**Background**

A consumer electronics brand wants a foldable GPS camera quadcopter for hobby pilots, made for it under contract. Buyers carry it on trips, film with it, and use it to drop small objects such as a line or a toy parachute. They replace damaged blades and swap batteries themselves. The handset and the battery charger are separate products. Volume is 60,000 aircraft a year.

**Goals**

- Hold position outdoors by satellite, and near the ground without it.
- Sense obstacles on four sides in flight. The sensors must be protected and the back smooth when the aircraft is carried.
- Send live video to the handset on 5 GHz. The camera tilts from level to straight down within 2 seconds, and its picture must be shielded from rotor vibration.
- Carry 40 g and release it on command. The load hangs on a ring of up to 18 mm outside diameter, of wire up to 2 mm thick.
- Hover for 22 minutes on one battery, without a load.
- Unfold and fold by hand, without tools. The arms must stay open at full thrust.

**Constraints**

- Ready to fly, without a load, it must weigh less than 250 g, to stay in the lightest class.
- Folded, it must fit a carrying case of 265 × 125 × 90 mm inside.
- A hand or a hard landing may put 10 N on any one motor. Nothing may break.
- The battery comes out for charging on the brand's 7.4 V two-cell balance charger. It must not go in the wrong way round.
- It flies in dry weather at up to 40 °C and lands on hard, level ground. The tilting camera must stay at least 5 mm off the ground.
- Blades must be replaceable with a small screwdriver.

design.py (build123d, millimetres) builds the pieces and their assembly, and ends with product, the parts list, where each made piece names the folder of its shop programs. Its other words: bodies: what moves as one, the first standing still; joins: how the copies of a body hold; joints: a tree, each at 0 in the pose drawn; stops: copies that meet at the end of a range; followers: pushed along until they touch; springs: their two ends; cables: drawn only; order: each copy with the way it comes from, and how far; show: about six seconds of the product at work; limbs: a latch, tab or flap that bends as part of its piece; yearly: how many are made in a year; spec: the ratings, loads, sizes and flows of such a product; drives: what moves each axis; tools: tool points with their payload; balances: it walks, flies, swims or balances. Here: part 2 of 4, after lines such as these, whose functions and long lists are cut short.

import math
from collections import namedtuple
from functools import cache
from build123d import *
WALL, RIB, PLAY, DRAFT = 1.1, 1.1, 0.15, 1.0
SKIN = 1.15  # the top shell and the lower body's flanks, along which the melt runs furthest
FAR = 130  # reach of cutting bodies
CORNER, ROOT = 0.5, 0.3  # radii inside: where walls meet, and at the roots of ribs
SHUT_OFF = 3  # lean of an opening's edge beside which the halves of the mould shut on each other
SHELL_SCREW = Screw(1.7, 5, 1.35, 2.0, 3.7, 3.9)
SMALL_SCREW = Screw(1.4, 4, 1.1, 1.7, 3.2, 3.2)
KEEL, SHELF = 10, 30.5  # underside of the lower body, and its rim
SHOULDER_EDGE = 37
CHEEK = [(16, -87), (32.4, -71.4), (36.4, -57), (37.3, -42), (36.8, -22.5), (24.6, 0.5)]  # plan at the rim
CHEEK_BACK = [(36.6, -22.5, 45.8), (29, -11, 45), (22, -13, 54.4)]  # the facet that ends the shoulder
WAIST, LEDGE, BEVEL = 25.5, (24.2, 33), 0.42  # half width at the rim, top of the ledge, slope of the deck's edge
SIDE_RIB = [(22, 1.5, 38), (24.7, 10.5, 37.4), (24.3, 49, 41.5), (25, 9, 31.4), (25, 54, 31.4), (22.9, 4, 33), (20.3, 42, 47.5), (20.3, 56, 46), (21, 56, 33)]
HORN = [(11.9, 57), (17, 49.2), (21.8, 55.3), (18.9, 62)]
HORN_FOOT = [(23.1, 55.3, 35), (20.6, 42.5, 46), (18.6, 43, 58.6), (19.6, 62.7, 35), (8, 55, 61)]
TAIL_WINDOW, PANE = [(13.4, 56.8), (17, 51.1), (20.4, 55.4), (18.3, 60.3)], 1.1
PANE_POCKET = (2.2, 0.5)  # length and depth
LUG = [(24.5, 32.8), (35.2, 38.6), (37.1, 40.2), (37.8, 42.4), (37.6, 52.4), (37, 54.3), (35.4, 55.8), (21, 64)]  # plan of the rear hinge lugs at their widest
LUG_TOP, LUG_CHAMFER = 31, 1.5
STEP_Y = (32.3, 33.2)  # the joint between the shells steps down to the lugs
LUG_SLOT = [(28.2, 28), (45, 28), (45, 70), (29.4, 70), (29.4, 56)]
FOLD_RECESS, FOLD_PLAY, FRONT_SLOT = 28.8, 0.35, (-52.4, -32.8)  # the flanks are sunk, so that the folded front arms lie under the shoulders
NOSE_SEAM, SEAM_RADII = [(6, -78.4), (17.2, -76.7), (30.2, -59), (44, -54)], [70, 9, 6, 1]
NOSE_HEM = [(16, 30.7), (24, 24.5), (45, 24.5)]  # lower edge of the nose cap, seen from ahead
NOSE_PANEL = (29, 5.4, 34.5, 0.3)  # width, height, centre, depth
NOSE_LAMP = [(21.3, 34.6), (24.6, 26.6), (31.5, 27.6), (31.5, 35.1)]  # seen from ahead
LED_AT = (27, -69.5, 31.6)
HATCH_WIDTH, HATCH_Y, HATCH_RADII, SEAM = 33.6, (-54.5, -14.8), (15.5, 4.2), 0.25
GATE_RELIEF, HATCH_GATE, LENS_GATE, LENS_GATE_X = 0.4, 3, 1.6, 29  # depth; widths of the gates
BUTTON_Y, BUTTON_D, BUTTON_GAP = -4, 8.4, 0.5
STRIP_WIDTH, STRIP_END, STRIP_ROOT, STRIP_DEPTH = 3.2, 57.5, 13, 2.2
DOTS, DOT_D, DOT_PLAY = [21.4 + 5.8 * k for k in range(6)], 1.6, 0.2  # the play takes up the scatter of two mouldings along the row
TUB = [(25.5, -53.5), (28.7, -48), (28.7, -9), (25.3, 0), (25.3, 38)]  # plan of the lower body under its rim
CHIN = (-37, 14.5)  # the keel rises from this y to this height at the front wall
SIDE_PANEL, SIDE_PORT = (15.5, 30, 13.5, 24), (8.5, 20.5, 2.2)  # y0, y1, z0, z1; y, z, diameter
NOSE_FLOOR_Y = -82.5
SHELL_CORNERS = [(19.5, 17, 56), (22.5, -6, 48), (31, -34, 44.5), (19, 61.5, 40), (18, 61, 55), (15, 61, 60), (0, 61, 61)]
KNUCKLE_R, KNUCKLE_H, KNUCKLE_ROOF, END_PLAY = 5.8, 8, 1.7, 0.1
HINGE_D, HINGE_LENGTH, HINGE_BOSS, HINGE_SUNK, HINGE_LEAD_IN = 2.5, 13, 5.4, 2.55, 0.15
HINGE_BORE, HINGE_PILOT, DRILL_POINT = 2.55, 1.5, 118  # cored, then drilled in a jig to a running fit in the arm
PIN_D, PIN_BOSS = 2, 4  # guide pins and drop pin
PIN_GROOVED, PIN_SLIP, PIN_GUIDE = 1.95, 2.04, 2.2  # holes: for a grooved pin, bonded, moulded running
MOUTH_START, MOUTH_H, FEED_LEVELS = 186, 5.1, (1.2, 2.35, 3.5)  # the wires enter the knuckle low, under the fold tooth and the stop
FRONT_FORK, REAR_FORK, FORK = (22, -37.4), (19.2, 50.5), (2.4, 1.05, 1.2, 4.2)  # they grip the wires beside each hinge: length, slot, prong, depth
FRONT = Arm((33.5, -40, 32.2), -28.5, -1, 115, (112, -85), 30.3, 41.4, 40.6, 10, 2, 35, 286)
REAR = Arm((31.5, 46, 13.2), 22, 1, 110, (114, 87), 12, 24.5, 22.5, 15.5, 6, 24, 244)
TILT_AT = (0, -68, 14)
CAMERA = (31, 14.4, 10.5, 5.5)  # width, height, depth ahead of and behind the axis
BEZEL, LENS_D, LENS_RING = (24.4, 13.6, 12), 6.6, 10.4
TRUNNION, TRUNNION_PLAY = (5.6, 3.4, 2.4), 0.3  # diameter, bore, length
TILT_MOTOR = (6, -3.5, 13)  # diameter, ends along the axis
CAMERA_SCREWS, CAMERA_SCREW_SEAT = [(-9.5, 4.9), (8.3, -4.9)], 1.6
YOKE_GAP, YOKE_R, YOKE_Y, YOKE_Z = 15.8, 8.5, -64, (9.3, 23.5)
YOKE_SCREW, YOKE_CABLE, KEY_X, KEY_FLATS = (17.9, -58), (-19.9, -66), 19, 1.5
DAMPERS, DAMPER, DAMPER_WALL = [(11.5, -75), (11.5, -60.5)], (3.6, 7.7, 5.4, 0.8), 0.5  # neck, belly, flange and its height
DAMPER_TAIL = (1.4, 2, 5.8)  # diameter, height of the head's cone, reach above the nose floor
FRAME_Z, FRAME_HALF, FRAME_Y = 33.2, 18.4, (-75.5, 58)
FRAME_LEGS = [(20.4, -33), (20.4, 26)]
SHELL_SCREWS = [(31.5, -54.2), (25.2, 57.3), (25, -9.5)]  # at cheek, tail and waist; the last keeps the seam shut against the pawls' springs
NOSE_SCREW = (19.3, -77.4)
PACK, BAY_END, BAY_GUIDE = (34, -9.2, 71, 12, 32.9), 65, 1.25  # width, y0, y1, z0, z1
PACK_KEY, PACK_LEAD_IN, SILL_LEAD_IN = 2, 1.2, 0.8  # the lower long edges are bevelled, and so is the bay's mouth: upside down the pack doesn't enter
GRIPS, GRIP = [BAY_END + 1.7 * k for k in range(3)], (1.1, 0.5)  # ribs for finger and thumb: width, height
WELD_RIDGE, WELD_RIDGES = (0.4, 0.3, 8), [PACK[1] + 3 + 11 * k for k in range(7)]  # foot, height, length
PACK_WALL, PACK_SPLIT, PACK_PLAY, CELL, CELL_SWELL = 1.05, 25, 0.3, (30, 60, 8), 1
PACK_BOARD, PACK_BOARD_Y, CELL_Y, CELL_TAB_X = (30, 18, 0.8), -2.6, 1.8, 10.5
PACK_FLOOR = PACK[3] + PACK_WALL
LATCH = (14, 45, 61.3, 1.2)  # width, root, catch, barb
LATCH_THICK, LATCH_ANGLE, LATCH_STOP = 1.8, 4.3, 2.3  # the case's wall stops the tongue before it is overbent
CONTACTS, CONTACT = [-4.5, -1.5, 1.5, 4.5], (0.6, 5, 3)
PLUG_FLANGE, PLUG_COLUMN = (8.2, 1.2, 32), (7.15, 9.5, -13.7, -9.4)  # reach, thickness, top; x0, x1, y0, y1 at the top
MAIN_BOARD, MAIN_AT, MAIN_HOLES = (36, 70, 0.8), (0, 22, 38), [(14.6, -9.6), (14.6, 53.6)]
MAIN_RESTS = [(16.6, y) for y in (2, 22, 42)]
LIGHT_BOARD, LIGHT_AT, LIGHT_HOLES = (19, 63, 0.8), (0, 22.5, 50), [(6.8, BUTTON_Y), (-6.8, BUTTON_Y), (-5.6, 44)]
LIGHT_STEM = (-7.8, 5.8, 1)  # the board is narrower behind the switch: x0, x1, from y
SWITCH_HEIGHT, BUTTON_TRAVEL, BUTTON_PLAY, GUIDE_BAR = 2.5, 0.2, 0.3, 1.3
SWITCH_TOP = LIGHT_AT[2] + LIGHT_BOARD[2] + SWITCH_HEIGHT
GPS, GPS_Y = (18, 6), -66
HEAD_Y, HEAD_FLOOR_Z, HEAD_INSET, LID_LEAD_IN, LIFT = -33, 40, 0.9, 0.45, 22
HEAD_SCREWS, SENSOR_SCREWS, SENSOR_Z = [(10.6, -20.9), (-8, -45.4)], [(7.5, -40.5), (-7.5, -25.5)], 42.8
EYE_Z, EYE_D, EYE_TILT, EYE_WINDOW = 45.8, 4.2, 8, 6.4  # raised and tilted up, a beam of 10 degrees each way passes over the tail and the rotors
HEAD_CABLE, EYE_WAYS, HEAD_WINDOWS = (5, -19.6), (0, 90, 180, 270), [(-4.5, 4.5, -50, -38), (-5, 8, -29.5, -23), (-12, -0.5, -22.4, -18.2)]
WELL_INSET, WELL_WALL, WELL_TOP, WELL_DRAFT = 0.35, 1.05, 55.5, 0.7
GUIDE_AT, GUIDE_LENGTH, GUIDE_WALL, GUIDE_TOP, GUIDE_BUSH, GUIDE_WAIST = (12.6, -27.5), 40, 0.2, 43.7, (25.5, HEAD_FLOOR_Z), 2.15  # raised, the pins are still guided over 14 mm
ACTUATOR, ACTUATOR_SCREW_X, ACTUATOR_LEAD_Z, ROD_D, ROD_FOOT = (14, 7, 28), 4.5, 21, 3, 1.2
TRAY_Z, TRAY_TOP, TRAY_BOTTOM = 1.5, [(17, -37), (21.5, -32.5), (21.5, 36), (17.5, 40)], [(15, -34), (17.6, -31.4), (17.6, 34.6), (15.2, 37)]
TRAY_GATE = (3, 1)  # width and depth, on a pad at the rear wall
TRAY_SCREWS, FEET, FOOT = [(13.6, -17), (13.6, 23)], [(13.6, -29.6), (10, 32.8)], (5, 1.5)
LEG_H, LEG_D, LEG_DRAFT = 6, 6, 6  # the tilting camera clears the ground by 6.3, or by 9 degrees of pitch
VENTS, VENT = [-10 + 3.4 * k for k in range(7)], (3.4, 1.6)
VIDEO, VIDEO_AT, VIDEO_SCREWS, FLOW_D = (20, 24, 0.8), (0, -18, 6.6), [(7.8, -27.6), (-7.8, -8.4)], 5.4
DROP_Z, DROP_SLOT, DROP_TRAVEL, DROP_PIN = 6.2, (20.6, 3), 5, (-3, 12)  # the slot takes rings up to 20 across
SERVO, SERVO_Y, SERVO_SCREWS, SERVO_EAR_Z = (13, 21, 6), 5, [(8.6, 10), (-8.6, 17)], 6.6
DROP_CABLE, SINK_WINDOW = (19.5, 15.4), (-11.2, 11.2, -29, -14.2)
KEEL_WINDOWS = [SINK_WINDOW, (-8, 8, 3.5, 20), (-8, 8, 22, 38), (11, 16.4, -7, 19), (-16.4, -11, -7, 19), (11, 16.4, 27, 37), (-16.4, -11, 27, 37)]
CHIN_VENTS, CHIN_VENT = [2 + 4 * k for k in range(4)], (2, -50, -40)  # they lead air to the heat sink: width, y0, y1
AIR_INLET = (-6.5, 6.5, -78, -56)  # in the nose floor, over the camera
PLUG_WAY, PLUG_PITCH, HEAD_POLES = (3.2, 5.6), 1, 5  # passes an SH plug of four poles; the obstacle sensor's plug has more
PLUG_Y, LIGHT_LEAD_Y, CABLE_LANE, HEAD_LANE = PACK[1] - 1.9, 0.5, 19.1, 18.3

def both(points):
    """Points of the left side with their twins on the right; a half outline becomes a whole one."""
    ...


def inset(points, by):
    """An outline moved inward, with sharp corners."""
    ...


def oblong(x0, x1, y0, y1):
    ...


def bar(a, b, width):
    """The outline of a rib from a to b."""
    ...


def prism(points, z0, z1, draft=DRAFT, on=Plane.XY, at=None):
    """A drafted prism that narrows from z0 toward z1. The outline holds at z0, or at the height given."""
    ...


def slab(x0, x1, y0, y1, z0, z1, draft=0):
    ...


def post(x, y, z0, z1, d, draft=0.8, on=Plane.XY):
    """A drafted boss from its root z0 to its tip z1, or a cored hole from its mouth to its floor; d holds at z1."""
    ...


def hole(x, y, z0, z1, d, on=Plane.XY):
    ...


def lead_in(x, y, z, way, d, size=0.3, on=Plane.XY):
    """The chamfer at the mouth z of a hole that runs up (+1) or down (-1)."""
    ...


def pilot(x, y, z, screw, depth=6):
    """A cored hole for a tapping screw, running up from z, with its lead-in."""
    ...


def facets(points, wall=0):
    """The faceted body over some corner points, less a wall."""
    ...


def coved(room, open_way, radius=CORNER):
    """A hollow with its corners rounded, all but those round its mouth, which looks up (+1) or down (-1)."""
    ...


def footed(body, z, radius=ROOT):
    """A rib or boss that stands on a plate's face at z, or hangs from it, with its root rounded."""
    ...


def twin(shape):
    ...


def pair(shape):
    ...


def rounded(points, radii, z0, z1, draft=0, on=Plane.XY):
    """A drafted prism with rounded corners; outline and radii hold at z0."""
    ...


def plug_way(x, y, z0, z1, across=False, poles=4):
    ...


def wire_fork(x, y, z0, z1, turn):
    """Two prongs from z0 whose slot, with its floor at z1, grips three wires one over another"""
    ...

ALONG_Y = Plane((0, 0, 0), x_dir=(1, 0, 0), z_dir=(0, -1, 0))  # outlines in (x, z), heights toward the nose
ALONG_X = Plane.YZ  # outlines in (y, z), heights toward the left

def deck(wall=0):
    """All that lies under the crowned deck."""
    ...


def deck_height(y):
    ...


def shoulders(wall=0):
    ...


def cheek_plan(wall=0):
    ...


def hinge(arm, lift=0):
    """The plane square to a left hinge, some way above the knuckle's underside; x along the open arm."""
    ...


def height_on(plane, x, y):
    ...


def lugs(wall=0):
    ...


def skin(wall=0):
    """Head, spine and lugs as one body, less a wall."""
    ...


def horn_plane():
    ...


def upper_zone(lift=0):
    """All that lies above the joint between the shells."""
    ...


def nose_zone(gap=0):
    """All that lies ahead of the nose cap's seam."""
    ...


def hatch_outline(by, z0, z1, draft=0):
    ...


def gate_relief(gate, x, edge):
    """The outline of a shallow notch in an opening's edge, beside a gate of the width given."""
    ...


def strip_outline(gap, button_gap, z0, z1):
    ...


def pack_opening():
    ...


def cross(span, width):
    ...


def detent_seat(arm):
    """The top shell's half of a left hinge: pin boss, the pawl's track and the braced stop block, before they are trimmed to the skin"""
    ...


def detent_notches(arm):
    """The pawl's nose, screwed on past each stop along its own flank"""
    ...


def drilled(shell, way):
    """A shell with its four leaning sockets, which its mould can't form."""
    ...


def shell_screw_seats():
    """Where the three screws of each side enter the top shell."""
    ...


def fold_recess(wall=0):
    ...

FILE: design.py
def front_slot():
    """The opening for a front knuckle; its outline holds at the ceiling."""
    ceiling = hinge(FRONT, KNUCKLE_H + END_PLAY + 0.2)
    outline = oblong(FOLD_RECESS - SKIN - 0.8, 50, FRONT_SLOT[0] + 0.2, FRONT_SLOT[1] + 0.6)
    return prism(outline, SHELF - 1, 50, SHUT_OFF, at=ceiling.origin.Z).split(ceiling, keep=Keep.BOTTOM)


def tail_sinks():
    """Seats for the panes, sunk deeper under the rear corner, where the gate's vestige lies."""
    shaft = prism(TAIL_WINDOW, 50, 70, 0)
    pocket = (shaft & slab(0, FAR, TAIL_WINDOW[-1][1] - PANE_POCKET[0], FAR, 50, 70)).split(horn_plane().offset(-PANE - PANE_POCKET[1]), keep=Keep.TOP)
    return pair(shaft.split(horn_plane().offset(-PANE), keep=Keep.TOP).fuse(pocket))


def horn_corners():
    return [*((x, y, height_on(horn_plane(), x, y)) for x, y in HORN), *HORN_FOOT]


def shell_cores(wall=SKIN):
    """The hollows that keep the wall even behind the horns and the side ribs"""
    horn = facets([*horn_corners(), (10, 50, 35)], wall).split(horn_plane().offset(-PANE - wall), keep=Keep.BOTTOM)
    rib = facets([*SIDE_RIB, *((x, y, 26) for x in (12, WAIST - 0.3) for y in (9, 52)), (12, 9, 40), (12, 42, 49), (12, 56, 48)], wall)
    return [*pair(horn), *pair(rib)]


@cache
def top_shell_blank():
    """The top shell as it leaves the mould."""
    inside = skin(WALL / 2).fuse(*shell_cores(WALL / 2))
    with BuildPart() as part:
        add(skin())
        add([*pair(facets(SIDE_RIB)), *pair(facets(horn_corners()))])
        add(skin(SKIN).cut(*pair(fold_recess(1.15 * SKIN))), mode=Mode.SUBTRACT)
        add(shell_cores(), mode=Mode.SUBTRACT)
        add(upper_zone(), mode=Mode.INTERSECT)
        add(nose_zone(SEAM / 2), mode=Mode.SUBTRACT)
        fillet([part.edges().sort_by_distance(point)[0] for point in dict.fromkeys(both(SHELL_CORNERS))], CORNER)
        # Ways for the front arms, open and folded
        recess = (fold_recess() & shoulders(SKIN)).solid()
        add(pair(recess.fillet(CORNER, recess.edges().sort_by_distance((FOLD_RECESS, FRONT_SLOT[1], CHEEK_BACK[0][2]))[:3])), mode=Mode.SUBTRACT)
        add(pair(front_slot()), mode=Mode.SUBTRACT)
        # Hatch, button and light strip, tail windows, mouth of the battery bay
        add([hatch_outline(-SEAM, 44, 66), strip_outline(0.1, BUTTON_GAP, 52, 66), pack_opening(), *tail_sinks()], mode=Mode.SUBTRACT)
        add(prism(gate_relief(HATCH_GATE, 0, HATCH_Y[1] + SEAM), 44, 66, 0), mode=Mode.SUBTRACT)
        # Hinge seats, and bosses for the shell screws and the light board
        features = [*detent_seat(FRONT), *detent_seat(REAR), *(post(x, y, z + 17, z, SHELL_SCREW.boss) for x, y, z in shell_screw_seats()[:2])]
        x, y, z = shell_screw_seats()[1]
        features.append(prism([(x + u, y + v) for u, v in ((-1.7, 0.7), (1.5, -1), (3.6, 2.6), (0, 4.4))], z + 17, z + 1, at=z))
        # Webs tie the front screw's boss to the cheek and to the hinge seat
        x, y, z = shell_screw_seats()[0]
        features.append(prism(bar((x, y), (SHOULDER_EDGE + 1, y), RIB), z + 17, z + 1, 0.6, at=z))
        features.append(prism(bar((x, y), (FRONT.pivot[0], FRONT.pivot[1] - 3), 1.4), z + 17, z, 0.6, at=z).split(hinge(FRONT, KNUCKLE_H + END_PLAY + 0.25), keep=Keep.TOP))
        # The waist screw's boss is joined fully to the flank
        x, y, z = shell_screw_seats()[2]
        joint = prism(bar((x, y), (FOLD_RECESS - FOLD_PLAY - SKIN / 2, y), SHELL_SCREW.boss - 0.4), z + 22, z, 0.6, at=z)
        features.append(post(x, y, z + 22, z, SHELL_SCREW.boss).fuse(joint))
        add([copy for feature in features for copy in pair(feature & inside)])
        board = LIGHT_AT[2] + LIGHT_BOARD[2]
        add([post(x, y, 66, board, SMALL_SCREW.boss) & deck(WALL / 2) for x, y in LIGHT_HOLES])
        fillet([part.edges().sort_by_distance((x, y, deck_height(y) - SKIN))[0] for x, y in LIGHT_HOLES], ROOT)
        add([copy for arm in (FRONT, REAR) for notch in detent_notches(arm) for copy in pair(notch)], mode=Mode.SUBTRACT)
        add([pilot(x, y, z, SHELL_SCREW) for x, y, z in both(shell_screw_seats())], mode=Mode.SUBTRACT)
        x, y, z = hinge(REAR, KNUCKLE_H + 1).origin
        add(pair(post(x, y, z - 2, LUG_TOP - 1.5, HINGE_PILOT, 0.6)), mode=Mode.SUBTRACT)  # cores out the tall rear bosses
        add([pilot(x, y, board, SMALL_SCREW, 5) for x, y in LIGHT_HOLES], mode=Mode.SUBTRACT)
    return part.part


def make_top_shell():
    return drilled(top_shell_blank(), 1)


def nose_hem(lift=0):
    """All that lies under the nose cap's lower edge."""
    return prism(both([(NOSE_HEM[-1][0] + 30, -20), (NOSE_HEM[-1][0] + 30, NOSE_HEM[-1][1] + lift), *((x, z + lift) for x, z in reversed(NOSE_HEM[:-1]))]), 20, FAR, 0, ALONG_Y)


def nose_openings(reach=102):
    """Lamp windows and the front panel, all drawn straight ahead."""
    width, high, z, depth = NOSE_PANEL
    lamp = rounded(inset(NOSE_LAMP, -(reach - 77) * 0.014), 0.9 + (reach - 77) * 0.014, reach, 68.5, 0.8, ALONG_Y)
    panel = prism(oblong(-width / 2, width / 2, z - high / 2, z + high / 2), reach, -CHEEK[0][1] - depth, DRAFT, ALONG_Y, at=-CHEEK[0][1])
    relief = prism(gate_relief(LENS_GATE, LENS_GATE_X, NOSE_LAMP[-1][1] - 0.1), reach, 68.5, 0.8, ALONG_Y, at=75)
    return [*pair(lamp.fuse(relief)), panel]


def nose_lip():
    plan = slab(-8, 8, NOSE_SEAM[0][1] - 2.5, NOSE_SEAM[0][1] + 1.8, 35, 50)
    return (deck(SKIN + 0.1) & plan).fuse(deck(WALL / 2) & plan & nose_zone(-SEAM / 2)).cut(deck(SKIN + 1.2))


@cache
def make_nose_cap():
    with BuildPart() as part:
        add(skin() & nose_zone(-SEAM / 2))
        add([skin(WALL) & prism(oblong(-50, 50, CHEEK[0][1] + WALL + NOSE_PANEL[3], 0), 12, 70, 0.6, at=SHELF), nose_hem()], mode=Mode.SUBTRACT)
        add(nose_openings(), mode=Mode.SUBTRACT)
        # A lip under the top shell and two screw bosses
        add(nose_lip())
        add(pair(post(*NOSE_SCREW, 46, SHELF, SHELL_SCREW.boss) & skin(WALL / 2)))
        add([pilot(x, y, SHELF, SHELL_SCREW) for x, y in both([NOSE_SCREW])], mode=Mode.SUBTRACT)
    return part.part


def make_nose_lens(side):
    x, y, z = LED_AT
    with BuildPart() as part:
        add(rounded(inset(NOSE_LAMP, -0.05), 1.1, 89, 66, 0.8, ALONG_Y) & cheek_plan(-0.15).cut(cheek_plan(WALL)))
        # Socket for a 3 mm lamp
        add(post(x, z, 82, -y, 5.3, 0.6, ALONG_Y) & cheek_plan(WALL / 2))
        add(hole(x, z, -y - 1, -y + 4.3, 3.1, ALONG_Y), mode=Mode.SUBTRACT)
    return part.part if side > 0 else twin(part.part)


def make_tail_window():
    """A flat pane; turned over, it fits the other side."""
    middle = horn_plane().offset(-PANE / 2)
    outline = [tuple(middle.to_local_coords((x, y, height_on(middle, x, y))))[:2] for x, y in TAIL_WINDOW]
    with BuildPart() as part:
        with BuildSketch():
            Polygon(*inset(outline, 0.16), align=None)
        extrude(amount=PANE / 2, both=True)
    return part.part


@cache
def hull(wall=0):
    outline = inset(both(TUB), wall * SKIN / WALL)
    (chin_y, chin_z), front = CHIN, TUB[0][1]
    line = [(front - 5, FAR), (front - 5, chin_z + 5 * (chin_z - KEEL) / (chin_y - front)), (chin_y, KEEL), (FAR, KEEL), (FAR, FAR)]
    return prism(outline, SHELF + 4, 0, DRAFT, at=SHELF) & prism(inset(line, wall), -FAR, FAR, 0, ALONG_X)


@cache
def tub(wall=0):
    return hull(wall).fuse(lugs(wall))


def cheek_floor():
    """The plate under the shoulders and inside the nose cap"""
    seam = CHEEK[2][1] + 0.6
    edge = [(18, NOSE_FLOOR_Y), (23.9, -76.8), (23.9, -64), (32.6, -64), (34.6, seam), (CHEEK[2][0], seam), CHEEK[3], (CHEEK[3][0] - 0.2, -36), (FOLD_RECESS + 2.5, FRONT_SLOT[1] - 0.2),
            (FOLD_RECESS, FRONT_SLOT[1] + 0.6), (FOLD_RECESS, -8.4), (WAIST, -1.2), (WAIST, STEP_Y[0])]
    return prism(both(edge), SHELF, SHELF - WALL, 0)


def side_sinks(reach=WAIST + 1):
    """The sunk panel with its inner field, and the port in its shallow seat."""
    y0, y1, z0, z1 = SIDE_PANEL
    y, z, d = SIDE_PORT
    panel = prism(oblong(y0, y1, z0, z1), reach, WAIST - 0.7, DRAFT, ALONG_X, at=WAIST).fuse(prism(oblong(y0 + 6, y1 - 1.5, z0 + 2.5, z1 - 3.5), WAIST, WAIST - 0.9, DRAFT, ALONG_X))
    port = post(y, z, reach, WAIST - 0.48, d + 1.2, DRAFT, ALONG_X).fuse(post(y, z, WAIST, WAIST - 2, d, DRAFT, ALONG_X))
    return [panel, port]


def keel_wells():
    """Wells in the lower body's underside for the heads of the shell and frame screws"""
    towers = [post(x, y, KEEL - 1, z - WALL, SHELL_SCREW.well) for x, y, z in both(shell_screw_seats()[1:])]
    return [*towers, *(post(x, y, KEEL - 1, KEEL + 1.5, SHELL_SCREW.well - 0.3) for x, y in both(FRAME_LEGS))]


LEG_FOOT = KEEL + 1.5 + WALL
TRAY_BOSS_Z = TRAY_Z + 1.5 + WALL

@cache
def lower_body_blank():
    """The lower body as it leaves the mould."""
    floor, ledge, half = KEEL + WALL, SHELF - WALL, PACK[0] / 2 + PACK_PLAY
    _, (sx, sy, sz), (wx, wy, wz) = shell_screw_seats()
    with BuildPart() as part:
        add(tub().cut(upper_zone()))
        add(cheek_floor())
        add(footed(hull().split(Plane.XY.offset(ledge + 0.5), keep=Keep.BOTTOM), ledge, CORNER) & slab(-FAR, FAR, -FAR, FRONT.pivot[1] + 4, ledge - 1, ledge))
        add([coved(hull(WALL), 1), lugs(WALL).fillet(ROOT, lugs(WALL).edges().group_by(Axis.Z)[0])], mode=Mode.SUBTRACT)
        add(pair(prism(LUG_SLOT, 40, 8, DRAFT, at=20).split(hinge(REAR, -END_PLAY - 0.3), keep=Keep.TOP)), mode=Mode.SUBTRACT)
        add(pair(footed(slab(WAIST - 2.2, WAIST - 0.9, SIDE_PANEL[0] - 1, SIDE_PANEL[1] + 1, floor - 0.5, SIDE_PANEL[3] + 1, 0.6), floor)))
        add([pack_opening(), *(copy for sink in side_sinks() for copy in pair(sink))], mode=Mode.SUBTRACT)
        # Gussets beside each front shell screw and behind each front hinge carry the ledge
        x, y = SHELL_SCREWS[0]
        gusset = prism([(TUB[0][0], ledge + 0.5), (TUB[0][0], ledge - 5), (x + 3.5, ledge), (x + 3.5, ledge + 0.5)], 0, FAR, 0, ALONG_Y)
        add([rib for v in (y + 2.1, FRONT.pivot[1] + 3.4) for rib in pair((gusset & slab(20, FAR, v, v + 1.3, ledge + 0.5, ledge - 6, 0.6)).cut(tub(WALL / 2)))])
        # Hinge seats: a ring under the knuckle, and a blind boss in which the top shell traps the pin
        for arm, base in ((FRONT, SHELF - 0.5), (REAR, floor - 0.5)):
            x, y, z = arm.pivot
            ring = hole(x, y, base, z + 2, 2 * KNUCKLE_R - 0.6).cut(hole(x, y, base, z + 2, 2 * KNUCKLE_R - 2.8))
            within = cheek_plan(0.5) if arm is FRONT else lugs(0.3)
            add([copy for pad in (ring & within, hole(x, y, base, z + 2, HINGE_BOSS)) for copy in pair(pad.split(hinge(arm, -END_PLAY), keep=Keep.BOTTOM))])
            add(pair(post(x, y + 0.3, base - WALL + 0.6, z - HINGE_SUNK - 1.5, HINGE_D - 0.5, 50)))  # floor for the socket
        # Rails, guides and end stop of the battery bay, and the sill's lead-in
        guide, sill = PACK[3] + PACK_KEY + 1.6, LUG[-1][1] - 0.5
        guides = [copy for span in ((PACK[1] - 0.5, 6), (35, BAY_END - 2)) for copy in pair(slab(half, half + BAY_GUIDE, *span, floor - 0.5, guide, 0.6))]
        stop = slab(-half - BAY_GUIDE, half + BAY_GUIDE, PACK[1] - WALL, PACK[1], floor - 0.5, floor + 3)
        add(pair(slab(9, 9 + WALL, PACK[1], BAY_END - 2.5, floor - 0.5, PACK[3] - 0.1)))
        add([footed(rib, floor) for rib in (*guides, stop)])
        add(slab(-half - 0.5, half + 0.5, sill - 2.2, sill - 0.5, floor - 0.5, PACK[3] - 0.1))
        add(prism([(sill - SILL_LEAD_IN - 0.5, PACK[3] + 0.4), (sill + 0.5, PACK[3] - 0.6 - SILL_LEAD_IN), (sill + 0.5, PACK[3] + 0.4)], PACK_KEY - half, half - PACK_KEY, 0, ALONG_X), mode=Mode.SUBTRACT)
        # Ribs tie each rear hinge to the bay's guide and to the side wall, and a fork grips its wires
        x, y, z = REAR.pivot
        ribs = [prism(bar((x, y), end, RIB), floor - 0.5, z + 2, 0.6) for end in ((half + 0.5, y - 9), (half + 0.5, y + 8), (WAIST - 1.5, STEP_Y[1] + 0.4))]
        add([copy for rib in ribs for copy in pair(footed(rib, floor).split(hinge(REAR, -END_PLAY - 0.3), keep=Keep.BOTTOM))])
        add(pair(wire_fork(*REAR_FORK, floor - 0.5, z + FEED_LEVELS[0] - 0.5, 90)))
        # Two columns, held at the top by the frame, take the pack's push and pull off the plug's solder joints
        (reach, thick, _), seat = PLUG_FLANGE, PACK_SPLIT - 2.7
        groove = prism(oblong(0, reach + 0.05, PLUG_Y - thick / 2, PLUG_Y + thick / 2), FRAME_Z + 3, floor + 3, 0.55, at=seat)
        add(pair(footed(prism(oblong(*PLUG_COLUMN), floor - 0.5, FRAME_Z + WALL, 0.5, at=FRAME_Z + WALL), floor).cut(groove)))
        # Tabs that locate the top shell
        add([copy for y in (4, 12) for copy in pair(slab(WAIST - 3, WAIST - 1.1, y - 0.85, y + 0.85, floor - 0.5, SHELF, 0.6).fuse(slab(WAIST - 2.8, WAIST - 1.55, y - 0.62, y + 0.62, SHELF - 0.5, SHELF + 0.7, 5)))])
        # Screw towers, seats for the frame's legs, bosses for the belly tray
        add(pair(footed(post(sx, sy, floor - 0.5, sz, SHELL_SCREW.well + 2.2), floor) & lugs(0.1)))
        add(pair(footed(post(wx, wy, floor - 0.5, wz, SHELL_SCREW.well + 2.2), floor) & hull(0.1)))
        add([hole(x, y, floor - 0.5, LEG_FOOT, SHELL_SCREW.well + 1.7) for x, y in both(FRAME_LEGS)])
        add([footed(post(x, y, KEEL + 0.5, TRAY_BOSS_Z, SHELL_SCREW.boss), KEEL) for x, y in both(TRAY_SCREWS)])
        add(keel_wells(), mode=Mode.SUBTRACT)
        add([hole(x, y, KEEL, sz + 1, SHELL_SCREW.clear) for x, y in both([(sx, sy), *FRAME_LEGS])], mode=Mode.SUBTRACT)
        add(pair(hole(wx, wy, KEEL, wz + 1, SHELL_SCREW.clear)), mode=Mode.SUBTRACT)
        add([pilot(x, y, TRAY_BOSS_Z, SHELL_SCREW, KEEL - TRAY_BOSS_Z) for x, y in both(TRAY_SCREWS)], mode=Mode.SUBTRACT)
        # Holes in the nose floor for screws, dampers, the camera's leads and cooling air
        ways = [(*p, SHELL_SCREW.clear) for p in both([SHELL_SCREWS[0], NOSE_SCREW])] + [(*p, DAMPER[0] + 0.1) for p in both(DAMPERS)]
        add([hole(x, y, SHELF - WALL - 0.5, SHELF + 0.5, d) for x, y, d in ways], mode=Mode.SUBTRACT)
        add([plug_way(*YOKE_CABLE, SHELF - WALL - 0.5, SHELF + 0.5), rounded(oblong(*AIR_INLET), 2, SHELF - WALL - 0.5, SHELF + 0.5)], mode=Mode.SUBTRACT)
        # Holes in the keel for the lift actuator's screws, the guide pins, the heat sink, the belly's leads and cooling air
        ways = [(x, HEAD_Y, 1.8) for x in (ACTUATOR_SCREW_X, -ACTUATOR_SCREW_X)] + [(*p, PIN_D + 2) for p in both([GUIDE_AT])]
        add([hole(x, y, KEEL - 0.5, floor + 0.5, d) for x, y, d in ways], mode=Mode.SUBTRACT)
        add([plug_way(*DROP_CABLE, KEEL - 0.5, floor + 0.5), *(rounded(oblong(*window), 2, KEEL - 0.5, floor + 0.5) for window in KEEL_WINDOWS)], mode=Mode.SUBTRACT)
        width, y0, y1 = CHIN_VENT
        add([vent for x in CHIN_VENTS for vent in pair(rounded(oblong(x - width / 2, x + width / 2, y0, y1), 0.8, CHIN[1] + 2, KEEL, 0.6))], mode=Mode.SUBTRACT)
    return part.part


def make_lower_body():
    return drilled(lower_body_blank(), -1)


def leg_cores():
    return [post(x, y, FRAME_Z + WALL + 1, LEG_FOOT + 7.5, 1.9) for x, y in both(FRAME_LEGS)]


def head_well():
    """The wall round the lowered head, from the frame up to the deck"""
    foot = FRAME_Z + WALL
    outer = WELL_INSET - WELL_WALL - (WELL_TOP - foot) * math.tan(math.radians(WELL_DRAFT))
    outside, inside = (hatch_outline(by, z, z + 1).faces().sort_by(Axis.Z)[0] for by, z in ((outer, foot), (WELL_INSET, WELL_TOP)))
    with BuildPart() as part:
        extrude(-outside, WELL_TOP - foot, dir=(0, 0, 1), taper=WELL_DRAFT)
        extrude(inside, WELL_TOP - foot + 0.5, dir=(0, 0, -1), taper=WELL_DRAFT, mode=Mode.SUBTRACT)
        add(deck(SKIN + PLAY), mode=Mode.INTERSECT)
    return part.part


def make_frame():
    """The lattice over the battery bay; it carries the main board, the head's well and guides and the satellite module"""
    top, half, (y0, y1) = FRAME_Z + WALL, PACK[0] / 2 + PACK_PLAY, FRAME_Y
    fence, (_, column_x, front, rear) = GPS[0] / 2 + PLAY, PLUG_COLUMN
    with BuildPart() as part:
        with BuildSketch(Plane.XY.offset(FRAME_Z)):
            Polygon(*both([(fence + 1, y0 - 0.7), (fence + 1, -54), (15.2, -48.4), (FRAME_HALF, -41), (FRAME_HALF, y1)]), align=None)
            with Locations(*((x - math.copysign(0.6, x), y) for x, y in both(FRAME_LEGS))):
                SlotOverall(5.6, 4.4)
            with Locations(*((x - math.copysign(1.5, x), y + 0.6) for x, y in both([FRONT_FORK]))):
                Rectangle(FORK[0] + 3.4, 4.8)
            with Locations((0, 24.4)):
                with GridLocations(16, 18.4, 2, 3):
                    RectangleRounded(14.4, 16.8, 2, mode=Mode.SUBTRACT)
            with Locations((0, MAIN_HOLES[1][1] + 0.8)):
                SlotOverall(22, 3.2, mode=Mode.SUBTRACT)
            with Locations((0, GPS_Y)):
                RectangleRounded(14, 14, 2, mode=Mode.SUBTRACT)
            # The opening that holds the plug's columns, with room for the head's leads and a way for the blades
            with Locations((0, (front + rear) / 2)):
                Rectangle(2 * column_x + 0.2, rear - front + 0.1, mode=Mode.SUBTRACT)
            with Locations((0, front)):
                Rectangle(14, 0.6, mode=Mode.SUBTRACT)
            with Locations((0, PACK[1] + 1.2)):
                RectangleRounded(2 * CONTACTS[-1] + 2, CONTACT[1] + 3, 0.6, mode=Mode.SUBTRACT)
        extrude(amount=WALL)
        # The well closes the fuselage under the raised head; its floor passes only the guide pins, the actuator, its leads and the sensor's ribbon
        add(head_well())
        fillet(part.faces().filter_by(Plane.XY).sort_by_distance((0, HEAD_Y, top))[0].edges(), CORNER)
        wide, deep = ACTUATOR[0] / 2 + PLAY, ACTUATOR[1] / 2 + PLAY
        ways = [slab(-wide, wide, HEAD_Y - deep, HEAD_Y + deep, FRAME_Z - 1, top + 1), plug_way(0, HEAD_Y + deep + 1, FRAME_Z - 1, top + 1, across=True),
                plug_way(HEAD_CABLE[0], HEAD_CABLE[1] + 0.2, FRAME_Z - 1, top + 1, poles=HEAD_POLES)]
        add(ways, mode=Mode.SUBTRACT)
        # Flanges beside the pack, a fence round the satellite module, forks for the front arms' wires
        add(pair(slab(half, FRAME_HALF, -6, 20, FRAME_Z - 2.8, FRAME_Z + 0.5)) + pair(slab(half, FRAME_HALF, 32, y1, FRAME_Z - 2.8, FRAME_Z + 0.5)))
        fillet(part.edges(Select.NEW).filter_by(Axis.Y).filter_by_position(Axis.X, -half, half).filter_by_position(Axis.Z, FRAME_Z, FRAME_Z), CORNER)
        add(slab(-fence - 1, fence + 1, y0 - 0.7, -50, top - 0.5, top + 1.5).cut(slab(-fence, fence, GPS_Y - fence, 0, top - 1, top + 2), hatch_outline(0, top - 1, top + 2)))
        add(pair(wire_fork(*FRONT_FORK, top - 0.5, top, 0)))
        # Legs, cored from above
        add([post(x, y, FRAME_Z + 0.1, LEG_FOOT, SHELL_SCREW.boss) for x, y in both(FRAME_LEGS)])
        add(leg_cores(), mode=Mode.SUBTRACT)
        add([pilot(x, y, LEG_FOOT, SHELL_SCREW) for x, y in both(FRAME_LEGS)], mode=Mode.SUBTRACT)
        # Standoffs and rests for the main board
        add([post(x, y, top - 0.5, MAIN_AT[2], 2.2) for x, y in both(MAIN_RESTS)])
        add([footed(post(x, y, top - 0.5, MAIN_AT[2], SHELL_SCREW.boss), top) for x, y in both(MAIN_HOLES)])
        add([post(x, y, MAIN_AT[2] + 1, FRAME_Z - 0.1, SHELL_SCREW.pilot - 0.08) for x, y in both(MAIN_HOLES)], mode=Mode.SUBTRACT)
        # Bushes for the head's guide pins, each ribbed to its leg; the lowered head rests on them
        add([post(x, y, FRAME_Z + 0.6, z, PIN_BOSS + 0.3, 0.6) for x, y in both([GUIDE_AT]) for z in GUIDE_BUSH])
        add(pair(prism(bar(GUIDE_AT, FRAME_LEGS[0], RIB), FRAME_Z + 0.1, GUIDE_BUSH[0] + 2, 0.6).cut(hole(*FRAME_LEGS[0], 0, FAR, SHELL_SCREW.boss))))
        add([post(x, y, z, FRAME_Z + 0.2, GUIDE_WAIST, 0.6) for x, y in both([GUIDE_AT]) for z in (GUIDE_BUSH[0] - 1, GUIDE_BUSH[1] + 1)], mode=Mode.SUBTRACT)
        add([lead_in(x, y, GUIDE_BUSH[1], -1, GUIDE_WAIST + 0.1) for x, y in both([GUIDE_AT])], mode=Mode.SUBTRACT)
    return part.part


def tray_body(wall=0):
    rise = 3 if wall else 0
    grow = rise / (KEEL - TRAY_Z)
    top = [(x + (x - u) * grow, y + (y - v) * grow, KEEL + rise) for (x, y), (u, v) in zip(TRAY_TOP, TRAY_BOTTOM)]
    return facets(both([*top, *((*p, TRAY_Z) for p in TRAY_BOTTOM)]), wall)


def tray_wells():
    return [hole(x, y, TRAY_Z - 1, TRAY_BOSS_Z - WALL, SHELL_SCREW.well - 0.3) for x, y in both(TRAY_SCREWS)]


def leg_hollows():
    return [coved(post(x, y, TRAY_Z + WALL + 0.1, TRAY_Z - LEG_H + WALL, LEG_D - 2 * WALL + 0.2, LEG_DRAFT), 1) for x, y in both(FEET)]


def make_belly_tray():
    """Covers the video board and the drop latch, and stands on four hollow legs"""
    floor, (across, along) = TRAY_Z + WALL, DROP_SLOT
    vent_x, rear, (wide, deep) = TRAY_SCREWS[0][0], TRAY_TOP[-1][1], TRAY_GATE
    with BuildPart() as part:
        add(tray_body())
        add(slab(-wide / 2 - 0.5, wide / 2 + 0.5, rear - 0.8, rear, KEEL - deep - 0.2, KEEL))  # keeps the gate off the rim
        add(coved(tray_body(WALL), 1), mode=Mode.SUBTRACT)
        add([footed(post(x, y, TRAY_Z + 0.2, TRAY_Z - LEG_H, LEG_D, LEG_DRAFT), TRAY_Z) for x, y in both(FEET)])
        add(leg_hollows(), mode=Mode.SUBTRACT)
        # Vented ribs, and a ring that guards the flow camera
        add(post(*VIDEO_AT[:2], TRAY_Z + 0.2, TRAY_Z - 0.6, FLOW_D + 4.4, 30))
        add(pair(rounded(oblong(vent_x - 2.9, vent_x + 2.9, VENTS[0] - 2.4, VENTS[-1] + 2.4), 2, TRAY_Z + 0.2, TRAY_Z - 0.6, 10)))
        add([slab(x - VENT[0] / 2, x + VENT[0] / 2, y - VENT[1] / 2, y + VENT[1] / 2, 0, floor + 0.2) for x in (vent_x, -vent_x) for y in VENTS], mode=Mode.SUBTRACT)
        # Slot for the load's loop: the latch pin lies in a notch of each wall
        add(footed(slab(-across / 2 - WALL, across / 2 + WALL, -along / 2 - WALL, along / 2 + WALL, floor - 0.5, KEEL - 0.6, 0.6), floor))
        add(slab(-across / 2, across / 2, -along / 2, along / 2, KEEL, 0, 0.6), mode=Mode.SUBTRACT)
        add(hole(0, DROP_Z, -4, 4, PIN_GUIDE, ALONG_Y).fuse(prism(both([(PIN_GUIDE / 2, DROP_Z), (PIN_GUIDE / 2 + 0.2, KEEL)]), -4, 4, 0, ALONG_Y)), mode=Mode.SUBTRACT)
        # Bosses for the video board and the servo, wells for the tray's own screws, the flow camera's window
        bosses = [(*p, VIDEO_AT[2]) for p in VIDEO_SCREWS] + [(*p, SERVO_EAR_Z) for p in SERVO_SCREWS]
        add([footed(post(x, y, floor - 0.5, z, SMALL_SCREW.boss), floor) for x, y, z in bosses])
        add([hole(x, y, floor - 0.1, z + 1, SMALL_SCREW.pilot) for x, y, z in bosses], mode=Mode.SUBTRACT)
        add([hole(x, y, floor - 0.5, TRAY_BOSS_Z, SHELL_SCREW.well + 1.6) for x, y in both(TRAY_SCREWS)])
        add(tray_wells(), mode=Mode.SUBTRACT)
        add([hole(x, y, 0, KEEL, SHELL_SCREW.clear) for x, y in both(TRAY_SCREWS)], mode=Mode.SUBTRACT)
        add(post(*VIDEO_AT[:2], TRAY_Z - 0.7, floor + 0.1, FLOW_D + 0.4, 30), mode=Mode.SUBTRACT)
    return part.part


# ---------------------------------------------------------------- button and lights
def make_button_strip():
    """The power button is the free end of the strip, which is cemented under the deck by its flange."""
    flange = slab(-STRIP_WIDTH / 2 - 1.3, STRIP_WIDTH / 2 + 1.3, STRIP_ROOT, STRIP_END + 1.5, 52, 66)
    with BuildPart() as part:
        add(strip_outline(0, 0, 52, 66) & deck())
        add(flange & deck(SKIN + 0.02))
        add(deck(STRIP_DEPTH), mode=Mode.SUBTRACT)
        add(post(0, BUTTON_Y, 56, SWITCH_TOP + BUTTON_PLAY, 2))  # plunger
        add([hole(0, y, 52, 66, DOT_D) for y in DOTS], mode=Mode.SUBTRACT)
        # The ring and bar sunk into the button
        ring = hole(0, BUTTON_Y, 52, 66, 5).cut(hole(0, BUTTON_Y, 52, 66, 3.9), slab(-1.1, 1.1, BUTTON_Y, BUTTON_Y + 4, 52, 66))
        add([mark.cut(deck(0.2)) for mark in (ring, slab(-0.3, 0.3, BUTTON_Y - 0.2, BUTTON_Y + 3.2, 52, 66))], mode=Mode.SUBTRACT)
    return part.part


def make_light_guide():
    """Six pipes lead the charge lights up through the strip; their bar seats on its underside."""
    foot = LIGHT_AT[2] + LIGHT_BOARD[2] + 1.2
    with BuildPart() as part:
        add([hole(0, y, foot, deck_height(y) + 0.15, DOT_D - DOT_PLAY) for y in DOTS])
        add((slab(-1, 1, DOTS[0] - 2, DOTS[-1] + 2, foot, 66) & deck(STRIP_DEPTH + 0.02)).cut(deck(STRIP_DEPTH + GUIDE_BAR)))
    return part.part


def bare_board(size, holes, hole_d, centre=(0, 0)):
    with BuildPart() as part:
        with BuildSketch():
            RectangleRounded(size[0], size[1], 1)
            if holes:
                with Locations(*((x - centre[0], y - centre[1]) for x, y in holes)):
                    Circle(hole_d / 2, mode=Mode.SUBTRACT)
        extrude(amount=size[2])
    return part.part


def make_main_board():
    return bare_board(MAIN_BOARD, both(MAIN_HOLES), SHELL_SCREW.clear, MAIN_AT)


def make_light_board():
    (x0, x1, y), (wide, long, thick) = LIGHT_STEM, LIGHT_BOARD
    with BuildPart() as part:
        add(bare_board(LIGHT_BOARD, LIGHT_HOLES, SMALL_SCREW.clear, LIGHT_AT))
        add([rounded(oblong(*span, y - LIGHT_AT[1], long), 1, -1, thick + 1) for span in ((-wide, x0), (x1, wide))], mode=Mode.SUBTRACT)
    return part.part


def make_pack_board():
    return bare_board(PACK_BOARD, [], 0)


# ---------------------------------------------------------------- obstacle head
def make_hatch():
    """The flush lid; its skirt has a window to each side for the obstacle sensor"""
    foot, w = HEAD_FLOOR_Z + WALL, EYE_WINDOW / 2
    window = prism(both([(w + 0.3, foot - 1), (w, EYE_Z + 1.4), (w - 1.2, EYE_Z + 2.6)]), 11, 24, 0, ALONG_Y)
    with BuildPart() as part:
        add(hatch_outline(0, 44, 66).cut(deck(WALL)) & deck())
        underside = part.faces().sort_by(SortBy.AREA)[-2:].sort_by(Axis.Z)[0]
        chamfer(underside.edges(), LID_LEAD_IN)  # leads the lid back into its opening
        skirt = hatch_outline(HEAD_INSET - 0.2, 58, foot, 0.7).cut(hatch_outline(HEAD_INSET + 0.95, foot - 1, 60, 0.7)) & deck(WALL / 2)
        add(skirt.cut(*(window.rotate(Axis.Z, a).moved(Pos(0, HEAD_Y)) for a in EYE_WAYS)))
        add([post(x, y, 58, foot, SMALL_SCREW.boss) & deck(WALL / 2) for x, y in HEAD_SCREWS])
        ceiling = part.faces().sort_by_distance((0, HEAD_Y, EYE_Z))[0]
        fillet(ceiling.edges(), CORNER)
        add([pilot(x, y, foot, SMALL_SCREW) for x, y in HEAD_SCREWS], mode=Mode.SUBTRACT)
    return part.part


def guide_bores():
    return [hole(x, y, HEAD_FLOOR_Z - 1, GUIDE_TOP, PIN_SLIP).fuse(lead_in(x, y, HEAD_FLOOR_Z, 1, PIN_SLIP)) for x, y in both([GUIDE_AT])]


def make_head_floor():
    """Carries the sensor and the two guide pins, and is screwed to the actuator's rod"""
    top = HEAD_FLOOR_Z + WALL
    with BuildPart() as part:
        add(hatch_outline(HEAD_INSET, HEAD_FLOOR_Z, top))
        add([post(x, y, top - 0.5, GUIDE_TOP + 1, PIN_BOSS) for x, y in both([GUIDE_AT])])
        add([post(x, y, top - 0.5, SENSOR_Z, SMALL_SCREW.boss) for x, y in SENSOR_SCREWS])
        add(guide_bores(), mode=Mode.SUBTRACT)
        ways = [(*p, SMALL_SCREW.pilot) for p in SENSOR_SCREWS] + [(*p, SMALL_SCREW.clear) for p in HEAD_SCREWS] + [(0, HEAD_Y, 1.8)]
        add([hole(x, y, HEAD_FLOOR_Z - 1, SENSOR_Z + 1, d) for x, y, d in ways], mode=Mode.SUBTRACT)
        add(plug_way(*HEAD_CABLE, HEAD_FLOOR_Z - 1, top + 1, across=True, poles=HEAD_POLES), mode=Mode.SUBTRACT)
        add([rounded(oblong(*window), 2, HEAD_FLOOR_Z - 1, top + 1) for window in HEAD_WINDOWS], mode=Mode.SUBTRACT)
    return part.part


# ---------------------------------------------------------------- camera
def camera_body(way, wall=0):
    """The front (+1) or back (-1) half of the housing, less a wall."""
    width, high, ahead, behind = CAMERA
    depth = (ahead if way > 0 else behind) - wall
    body = rounded(oblong(-width / 2 + wall, width / 2 - wall, -high / 2 + wall, high / 2 - wall), 3.2 - wall, -way * bool(wall), way * depth, DRAFT, ALONG_Y)
    return body.fillet((2.6 if way > 0 else 1.8) - wall, body.faces().sort_by(Axis.Y)[0 if way > 0 else -1].edges())


def camera_side(way):
    return slab(-FAR, FAR, *sorted((0, -way * FAR)), -FAR, FAR)


def tilt_motor_room():
    d, x0, x1 = TILT_MOTOR
    return hole(0, 0, x0 - 0.1, x1, d + 0.1, ALONG_X).fuse(slab(x1 - 6.1, x1 + 0.05, -d / 2 - 0.05, d / 2 + 0.05, -d / 2 - 0.05, d / 2 + 0.05))


def camera_half(way):
    """What both halves share: the shell, half of each trunnion, screw bosses and the cradle of the tilt motor"""
    d, bore, length = TRUNNION
    half, inside, x1 = CAMERA[0] / 2, camera_body(way, WALL / 2) & camera_side(way), TILT_MOTOR[2]
    with BuildPart() as part:
        add(camera_body(way))
        add(hole(0, 0, -half - length, half + length, d, ALONG_X) & camera_side(way))
        add(camera_body(way, WALL), mode=Mode.SUBTRACT)
        add(prism(oblong(x1 - 1.2, half + 1, -4.1, 4.1), way * 12, 0, DRAFT, ALONG_Y, at=0) & inside)
        add([post(x, z, way * 12, 0, SMALL_SCREW.boss, DRAFT, ALONG_Y) & inside for x, z in CAMERA_SCREWS])
        add([hole(0, 0, -half - length - 1, half + length + 1, bore, ALONG_X), tilt_motor_room()], mode=Mode.SUBTRACT)
    return part.part


def cheek_oval(reach=1):
    """The shallow oval on the housing's cheek."""
    return rounded(oblong(-7.6, -4.8, -2.8, 1.6), 1.3, CAMERA[0] / 2 + reach, CAMERA[0] / 2 - 0.25, 0, ALONG_X)


def make_camera_front():
    width, high, reach = BEZEL
    bezel = oblong(-width / 2, width / 2, -high / 2, high / 2)
    with BuildPart() as part:
        add(camera_half(1))
        add(rounded(bezel, 4.6, CAMERA[2] - 2.4, reach, 4, ALONG_Y).cut(camera_body(1, WALL)))
        add(rounded(inset(bezel, 1.2), 3.4, reach + 0.1, reach - 0.7, 20, ALONG_Y), mode=Mode.SUBTRACT)
        add(post(0, 0, reach - 0.6, reach - 1.4, LENS_RING - 1.6, 45, ALONG_Y), mode=Mode.SUBTRACT)
        add(hole(0, 0, 7, CAMERA[2] - 1, LENS_D + 2, ALONG_Y))  # collar for the camera module
        add(hole(0, 0, 6, reach, LENS_D + 0.1, ALONG_Y), mode=Mode.SUBTRACT)
        add([post(x, z, -1, 4.5, SMALL_SCREW.pilot - 0.05, DRAFT, ALONG_Y) for x, z in CAMERA_SCREWS], mode=Mode.SUBTRACT)
        backing = prism(oblong(CAMERA[0] / 2 - WALL - 0.4, CAMERA[0] / 2, -3.4, 2.2), CAMERA[2], 4.2, DRAFT, ALONG_Y)
        add(pair(backing & camera_body(1, WALL / 2)))
        add(pair(cheek_oval()), mode=Mode.SUBTRACT)
    return part.part


def camera_wells():
    return [hole(x, z, -CAMERA[3] - 1, -CAMERA_SCREW_SEAT, SMALL_SCREW.well - 0.3, ALONG_Y) for x, z in CAMERA_SCREWS]


def make_camera_back():
    x0 = TILT_MOTOR[1]
    with BuildPart() as part:
        add(camera_half(-1))
        add([post(x, z, -CAMERA[3], 0, SMALL_SCREW.well + 1.7, DRAFT, ALONG_Y) & camera_body(-1, 0.05) & camera_side(-1) for x, z in CAMERA_SCREWS])
        add(slab(x0 - 1, x0 + 1.2, 2.2, 5, -3, 3))
        add([tilt_motor_room(), *camera_wells()], mode=Mode.SUBTRACT)
        add([hole(x, z, -3, 1, SMALL_SCREW.clear, ALONG_Y) for x, z in CAMERA_SCREWS], mode=Mode.SUBTRACT)
    return part.part


def yoke_body(wall=0):
    z0, z1 = YOKE_Z
    with BuildPart() as part:
        with BuildSketch(Plane.XY.offset(z1 + bool(wall))):
            with Locations((0, YOKE_Y)):
                SlotOverall(2 * (YOKE_GAP + YOKE_R - wall), 2 * (YOKE_R - wall))
        extrude(amount=z1 + bool(wall) - z0 - wall, dir=(0, 0, -1), taper=DRAFT)
        fillet(part.faces().sort_by(Axis.Z)[0].edges(), 3 - wall)
    return part.part


def yoke_gap(wall=0):
    return prism(oblong(-YOKE_GAP - wall, YOKE_GAP + wall, -FAR, YOKE_Y + YOKE_R - 1.8 + wall), 5, 26, 0.6 if not wall else -0.6, at=YOKE_Z[1])


def axle_slot(width, x0, x1):
    _, y, z = TILT_AT
    return hole(y, z, x0, x1, width, ALONG_X).fuse(prism([(y - width / 2, z), (y + width / 2, z), (y + width / 2 + 0.2, 26), (y - width / 2 - 0.2, 26)], x0, x1, 0, ALONG_X))


def make_yoke():
    """Two rounded pods on a bridge; the camera's trunnions lie in their inner walls, and the left one keys the tilt shaft."""
    _, y, z = TILT_AT
    z0, z1 = YOKE_Z
    room, inside = yoke_body(WALL), yoke_body(WALL / 2)
    with BuildPart() as part:
        add(yoke_body())
        add(yoke_gap(), mode=Mode.SUBTRACT)
        add(room.cut(prism(oblong(-YOKE_GAP - WALL, YOKE_GAP + WALL, -FAR, 0), 5, 26, 0.6, at=z1)), mode=Mode.SUBTRACT)
        # Trunnion slots, the key for the shaft's flats, screw bosses
        add(pair(axle_slot(TRUNNION[0] + TRUNNION_PLAY, YOKE_GAP - 1, YOKE_GAP + WALL + 1.1)), mode=Mode.SUBTRACT)
        add(slab(KEY_X - 0.5, KEY_X + 0.9, y - 5, y + 3.2, z0, z + 2.5, 0.6) & inside)
        add(slab(KEY_X - 1, KEY_X + 1.8, y - KEY_FLATS / 2, y + KEY_FLATS / 2, z - 1.2, z + 3), mode=Mode.SUBTRACT)
        add(pair(post(*YOKE_SCREW, z0, z1, SMALL_SCREW.boss) & inside))
        add([post(u, v, z1 + 1, z1 - 5, SMALL_SCREW.pilot - 0.08) for u, v in both([YOKE_SCREW])], mode=Mode.SUBTRACT)
    return part.part


def make_gimbal_plate():
    """Closes the yoke, holds the trunnions down and hangs on the dampers"""
    _, y, z = TILT_AT
    z1, tongue = YOKE_Z[1], YOKE_GAP + RIB + 0.3
    with BuildPart() as part:
        with BuildSketch(Plane.XY.offset(z1)):
            with Locations((0, YOKE_Y)):
                SlotOverall(2 * (YOKE_GAP + YOKE_R), 2 * YOKE_R)
            with Locations((0, DAMPERS[0][1] + 1.4)):
                RectangleRounded(2 * tongue, 10, 2)
            with Locations((0, YOKE_Y - 2)):
                RectangleRounded(11, 11, 2, mode=Mode.SUBTRACT)
            with Locations(*both(DAMPERS)):
                Circle(DAMPER[0] / 2 + 0.05, mode=Mode.SUBTRACT)
            with Locations(*both([YOKE_SCREW])):
                Circle(SMALL_SCREW.clear / 2, mode=Mode.SUBTRACT)
            with Locations(YOKE_CABLE):
                RectangleRounded(*PLUG_WAY, 0.5, mode=Mode.SUBTRACT)
        extrude(amount=WALL)
        add(pair(slab(YOKE_GAP, YOKE_GAP + WALL, y - TRUNNION[0] / 2, y + TRUNNION[0] / 2, z1 + 0.3, z + (TRUNNION[0] + TRUNNION_PLAY) / 2, 0.6)))
        ribs = ((6.5, DAMPERS[0][1] - 2.5, YOKE_Y + YOKE_R - 0.5), (YOKE_GAP + RIB / 2, DAMPERS[0][1] - 2, YOKE_SCREW[1] - 2.2))
        add([rib for x, y0, y1 in ribs for rib in pair(slab(x - RIB / 2, x + RIB / 2, y0, y1, z1 + 0.6, z1 + WALL + 1.6))])
        # The tilt drive finds its zero against this stop
        add(slab(-3, 3, y - 7.6, y - 6.4, z + CAMERA[1] / 2 - 0.05, z1 + 0.3))
    return part.part


def damper_ends():
    """Heights of the ball's poles, and of the flanges' faces, from its middle."""
    pole = (SHELF - YOKE_Z[1]) / 2 - WALL
    return pole, pole + WALL


def damper_hollow(reach=0):
    """The room in a damper, open below"""
    (neck_d, belly, _, high), (pole, face) = DAMPER, damper_ends()
    bore, ball, foot = neck_d / 2 - DAMPER_WALL, pole - DAMPER_WALL + 0.05, -face - high - reach
    with BuildPart() as part:
        with BuildSketch(Plane.XZ):
            with BuildLine():
                Polyline((bore, ball), (bore, pole), (0, pole + 0.4), (0, foot), (bore, foot), (bore, -ball))
                ThreePointArc((bore, -ball), (belly / 2 - DAMPER_WALL, 0), (bore, ball))
            make_face()
        revolve(axis=Axis.Z)
    return part.part


def make_damper():
    """A hollow silicone ball. Its foot is buttoned into the gimbal plate, and its tail draws its head through the nose floor"""
    (neck_d, belly, flange, high), (tail, cone, reach), (pole, face) = DAMPER, DAMPER_TAIL, damper_ends()
    head = [(neck_d / 2, pole), (neck_d / 2, face), (flange / 2, face), (flange / 2, face + 0.5), (tail / 2, face + cone), (tail / 2, face + reach), (0, face + reach)]
    foot = [(0, -face - high), (flange / 2 - 0.3, -face - high), (flange / 2, -face - 0.5), (flange / 2, -face), (neck_d / 2, -face), (neck_d / 2, -pole)]
    with BuildPart() as part:
        with BuildSketch(Plane.XZ):
            with BuildLine():
                Polyline(*head, *foot)
                ThreePointArc(foot[-1], (belly / 2, 0), head[0])
            make_face()
        revolve(axis=Axis.Z)
        add(damper_hollow(1), mode=Mode.SUBTRACT)
    return part.part


# ---------------------------------------------------------------- battery pack
def pack_body(way, wall=0):
    """The upper (+1) or lower (-1) half of the case, less a wall."""
    width, y0, y1, z0, z1 = PACK
    face = z1 if way > 0 else z0
    body = rounded(inset(oblong(-width / 2, width / 2, y0, y1), wall), 2.2 - wall, PACK_SPLIT - way * bool(wall), face - way * wall, 0.6)
    bevels = [Plane((0, y0 + PACK_LEAD_IN, face), z_dir=(0, -1, way))] + [Plane((side * (width / 2 - PACK_KEY), 0, z0), z_dir=(side, 0, -1)) for side in (1, -1) if way < 0]
    for bevel in bevels:
        body = body.split(bevel.offset(-wall), keep=Keep.BOTTOM)
    return body


def socket_window():
    return slab(-7 - PLAY, 7 + PLAY, PACK[1] - 1, PACK[1] + 2, PACK_SPLIT - 2.8, PACK_SPLIT + 2.8)

def pack_grips(end):
    wide, high = GRIP
    return [rib for y in GRIPS for rib in pair(slab(PACK[0] / 2 - 0.6, PACK[0] / 2 + high, y - wide / 2, y + wide / 2, PACK_SPLIT, end, 0.6))]


def weld_ridges():
    """Energy directors on the lower half's rim, as moulded. The gaps between them keep the weld's energy low near the cells"""
    (foot, high, long), x = WELD_RIDGE, (PACK[0] - PACK_WALL) / 2
    plans = [oblong(x - foot / 2, x + foot / 2, y, y + long) for y in WELD_RIDGES]
    plans += [oblong(LATCH[0] / 2 + 2, x - 2, y - foot / 2, y + foot / 2) for y in (PACK[1] + PACK_WALL / 2, PACK[2] - PACK_WALL / 2)]
    return [ridge for plan in plans for ridge in pair(prism(plan, PACK_SPLIT, PACK_SPLIT + high, 30))]


def make_pack_bottom():
    """The lower half of the case as welded, with seats for the cells and their board"""
    half, root, inside = PACK[0] / 2, PACK_FLOOR - 0.5, pack_body(-1, PACK_WALL / 2)
    with BuildPart() as part:
        add(pack_body(-1))
        add([coved(pack_body(-1, PACK_WALL), 1), socket_window()], mode=Mode.SUBTRACT)
        add(pack_grips(PACK[3] + PACK_KEY + 1))
        # Ribs before and behind the protection board and round the cells, and tabs that locate the lid
        ribs = [(PACK_BOARD[0] / 2 - 0.9, y) for y in (PACK_BOARD_Y - PACK_BOARD[2] - 0.7, PACK_BOARD_Y + 0.7)]
        ribs += [(CELL[0] / 2 + 0.2, 20), (CELL[0] / 2 + 0.2, 50), (CELL[0] / 2 - 2.5, CELL_Y + CELL[1] + 1)]
        add([rib for x, y in ribs for rib in pair(slab(x, half - 0.3, y - 0.6, y + 0.6, root, PACK_SPLIT, 0.6) & inside)])
        for end, way in ((PACK[1], 1), (PACK[2], -1)):
            add(pair(slab(12.3, 13.7, *sorted((end + way * 0.5, end + way * 2.5)), root, PACK_SPLIT, 0.6) & inside))
            add(pair(slab(12.5, 13.5, *sorted((end + way * (PACK_WALL + 0.05), end + way * 2.3)), PACK_SPLIT - 1, PACK_SPLIT + 1.5)))
        # The rear wall rises under the latch
        add(slab(-LATCH[0] / 2 - 0.85, LATCH[0] / 2 + 0.85, PACK[2] - PACK_WALL, PACK[2], PACK_SPLIT, PACK[4] - LATCH_THICK - LATCH_STOP, 0.6))
    return part.part


def make_pack_top():
    """The lid, with a sprung tongue whose barb catches inside the tail wall"""
    width, root, catch, barb = LATCH
    end, top, over_cells = PACK[2] - 0.2, PACK[4], PACK_FLOOR + 2 * CELL[2] + CELL_SWELL
    pad = [(y + 1.5 + u, top + v) for y in reversed(GRIPS) for u, v in ((0.6, 0), (0.3, 0.8), (-0.3, 0.8), (-0.6, 0))]
    tongue = [(root - 9, top - PACK_WALL + 0.1), (root - 7, top - LATCH_THICK), (end, top - LATCH_THICK), (end, top), *pad,
              (catch, top), (catch, top + barb), (catch - 0.6, top + barb), (catch - 3.2, top), (root - 9, top)]
    with BuildPart() as part:
        add(pack_body(1))
        add([coved(pack_body(1, PACK_WALL), -1), socket_window()], mode=Mode.SUBTRACT)
        add(pack_grips(top - 1))
        add(slab(-width / 2 - 1, width / 2 + 1, root, end + 1, PACK_SPLIT - 1, top + 1), mode=Mode.SUBTRACT)
        add(prism(tongue, -width / 2, width / 2, 0, ALONG_X))
        # Ribs over the cells, which have room to swell, and over the board
        add(pair(slab(9, 9.9, CELL_Y + 3, CELL_Y + CELL[1] - 3, top - 0.6, over_cells)))
        add(pair(slab(9, 9.9, PACK_BOARD_Y - 2, PACK_BOARD_Y + 1.5, top - 0.6, PACK_FLOOR + PACK_BOARD[1] + 0.2)))
        # A grid of ribs holds the tongue's root, so that the lid doesn't bend with it
        add([slab(0.5 - PACK[0] / 2, PACK[0] / 2 - 0.5, y - 0.9, y, top - 0.6, over_cells) for y in (root, root - 14)])
        add([slab(x - 0.45, x + 0.45, root - 14.5, root - 0.5, top - 0.6, over_cells) for x in (-5, 0, 5)])
    return part.part


# ---------------------------------------------------------------- bought units and standard parts
def turned(profile):
    with BuildPart() as part:
        with BuildSketch(Plane.XZ):
            Polygon(*profile, align=None)
        revolve(axis=Axis.Z)
    return part.part


def make_screw(d, length, head, high, point):
    """A pan head screw with a cross recess; its head bears on z = 0."""
    shank = [(0, -length), (0.15, -length), (d / 2, point - length)] if point else [(0, -length), (d / 2 - 0.2, -length), (d / 2, 0.2 - length)]
    with BuildPart() as part:
        add(turned([*shank, (d / 2, 0), (head / 2, 0), (head / 2, high * 0.55), (head * 0.34, high), (0, high)]))
        with BuildSketch(Plane.XY.offset(high)):
            Polygon(*cross(head * 0.55, head * 0.14), align=None)
        extrude(amount=-high * 0.6, mode=Mode.SUBTRACT)
    return part.part


def make_dowel(d, length):
    r, c = d / 2, d / 10
    return turned([(0, 0), (r - c, 0), (r, c), (r, length - c), (r - c, length), (0, length)])


def make_guide_pin():
    """Hollow, to keep the aircraft in the 250 g class"""
    return turned(oblong(PIN_D / 2 - GUIDE_WALL, PIN_D / 2, 0, GUIDE_LENGTH))


def make_foot():
    d, high = FOOT
    return turned([(0, -high), (d / 2 - 0.4, -high), (d / 2, 0), (0, 0)])


def make_led():
    with BuildPart() as part:
        add(turned([(0, 0), (1.9, 0), (1.9, 1), (1.5, 1), (1.5, 3.7), (0, 3.7)]))
        with Locations((0, 0, 3.7)):
            Sphere(1.49)
        with Locations((1.25, 0, -2), (-1.25, 0, -2)):
            Box(0.5, 0.5, 4)
    return part.part
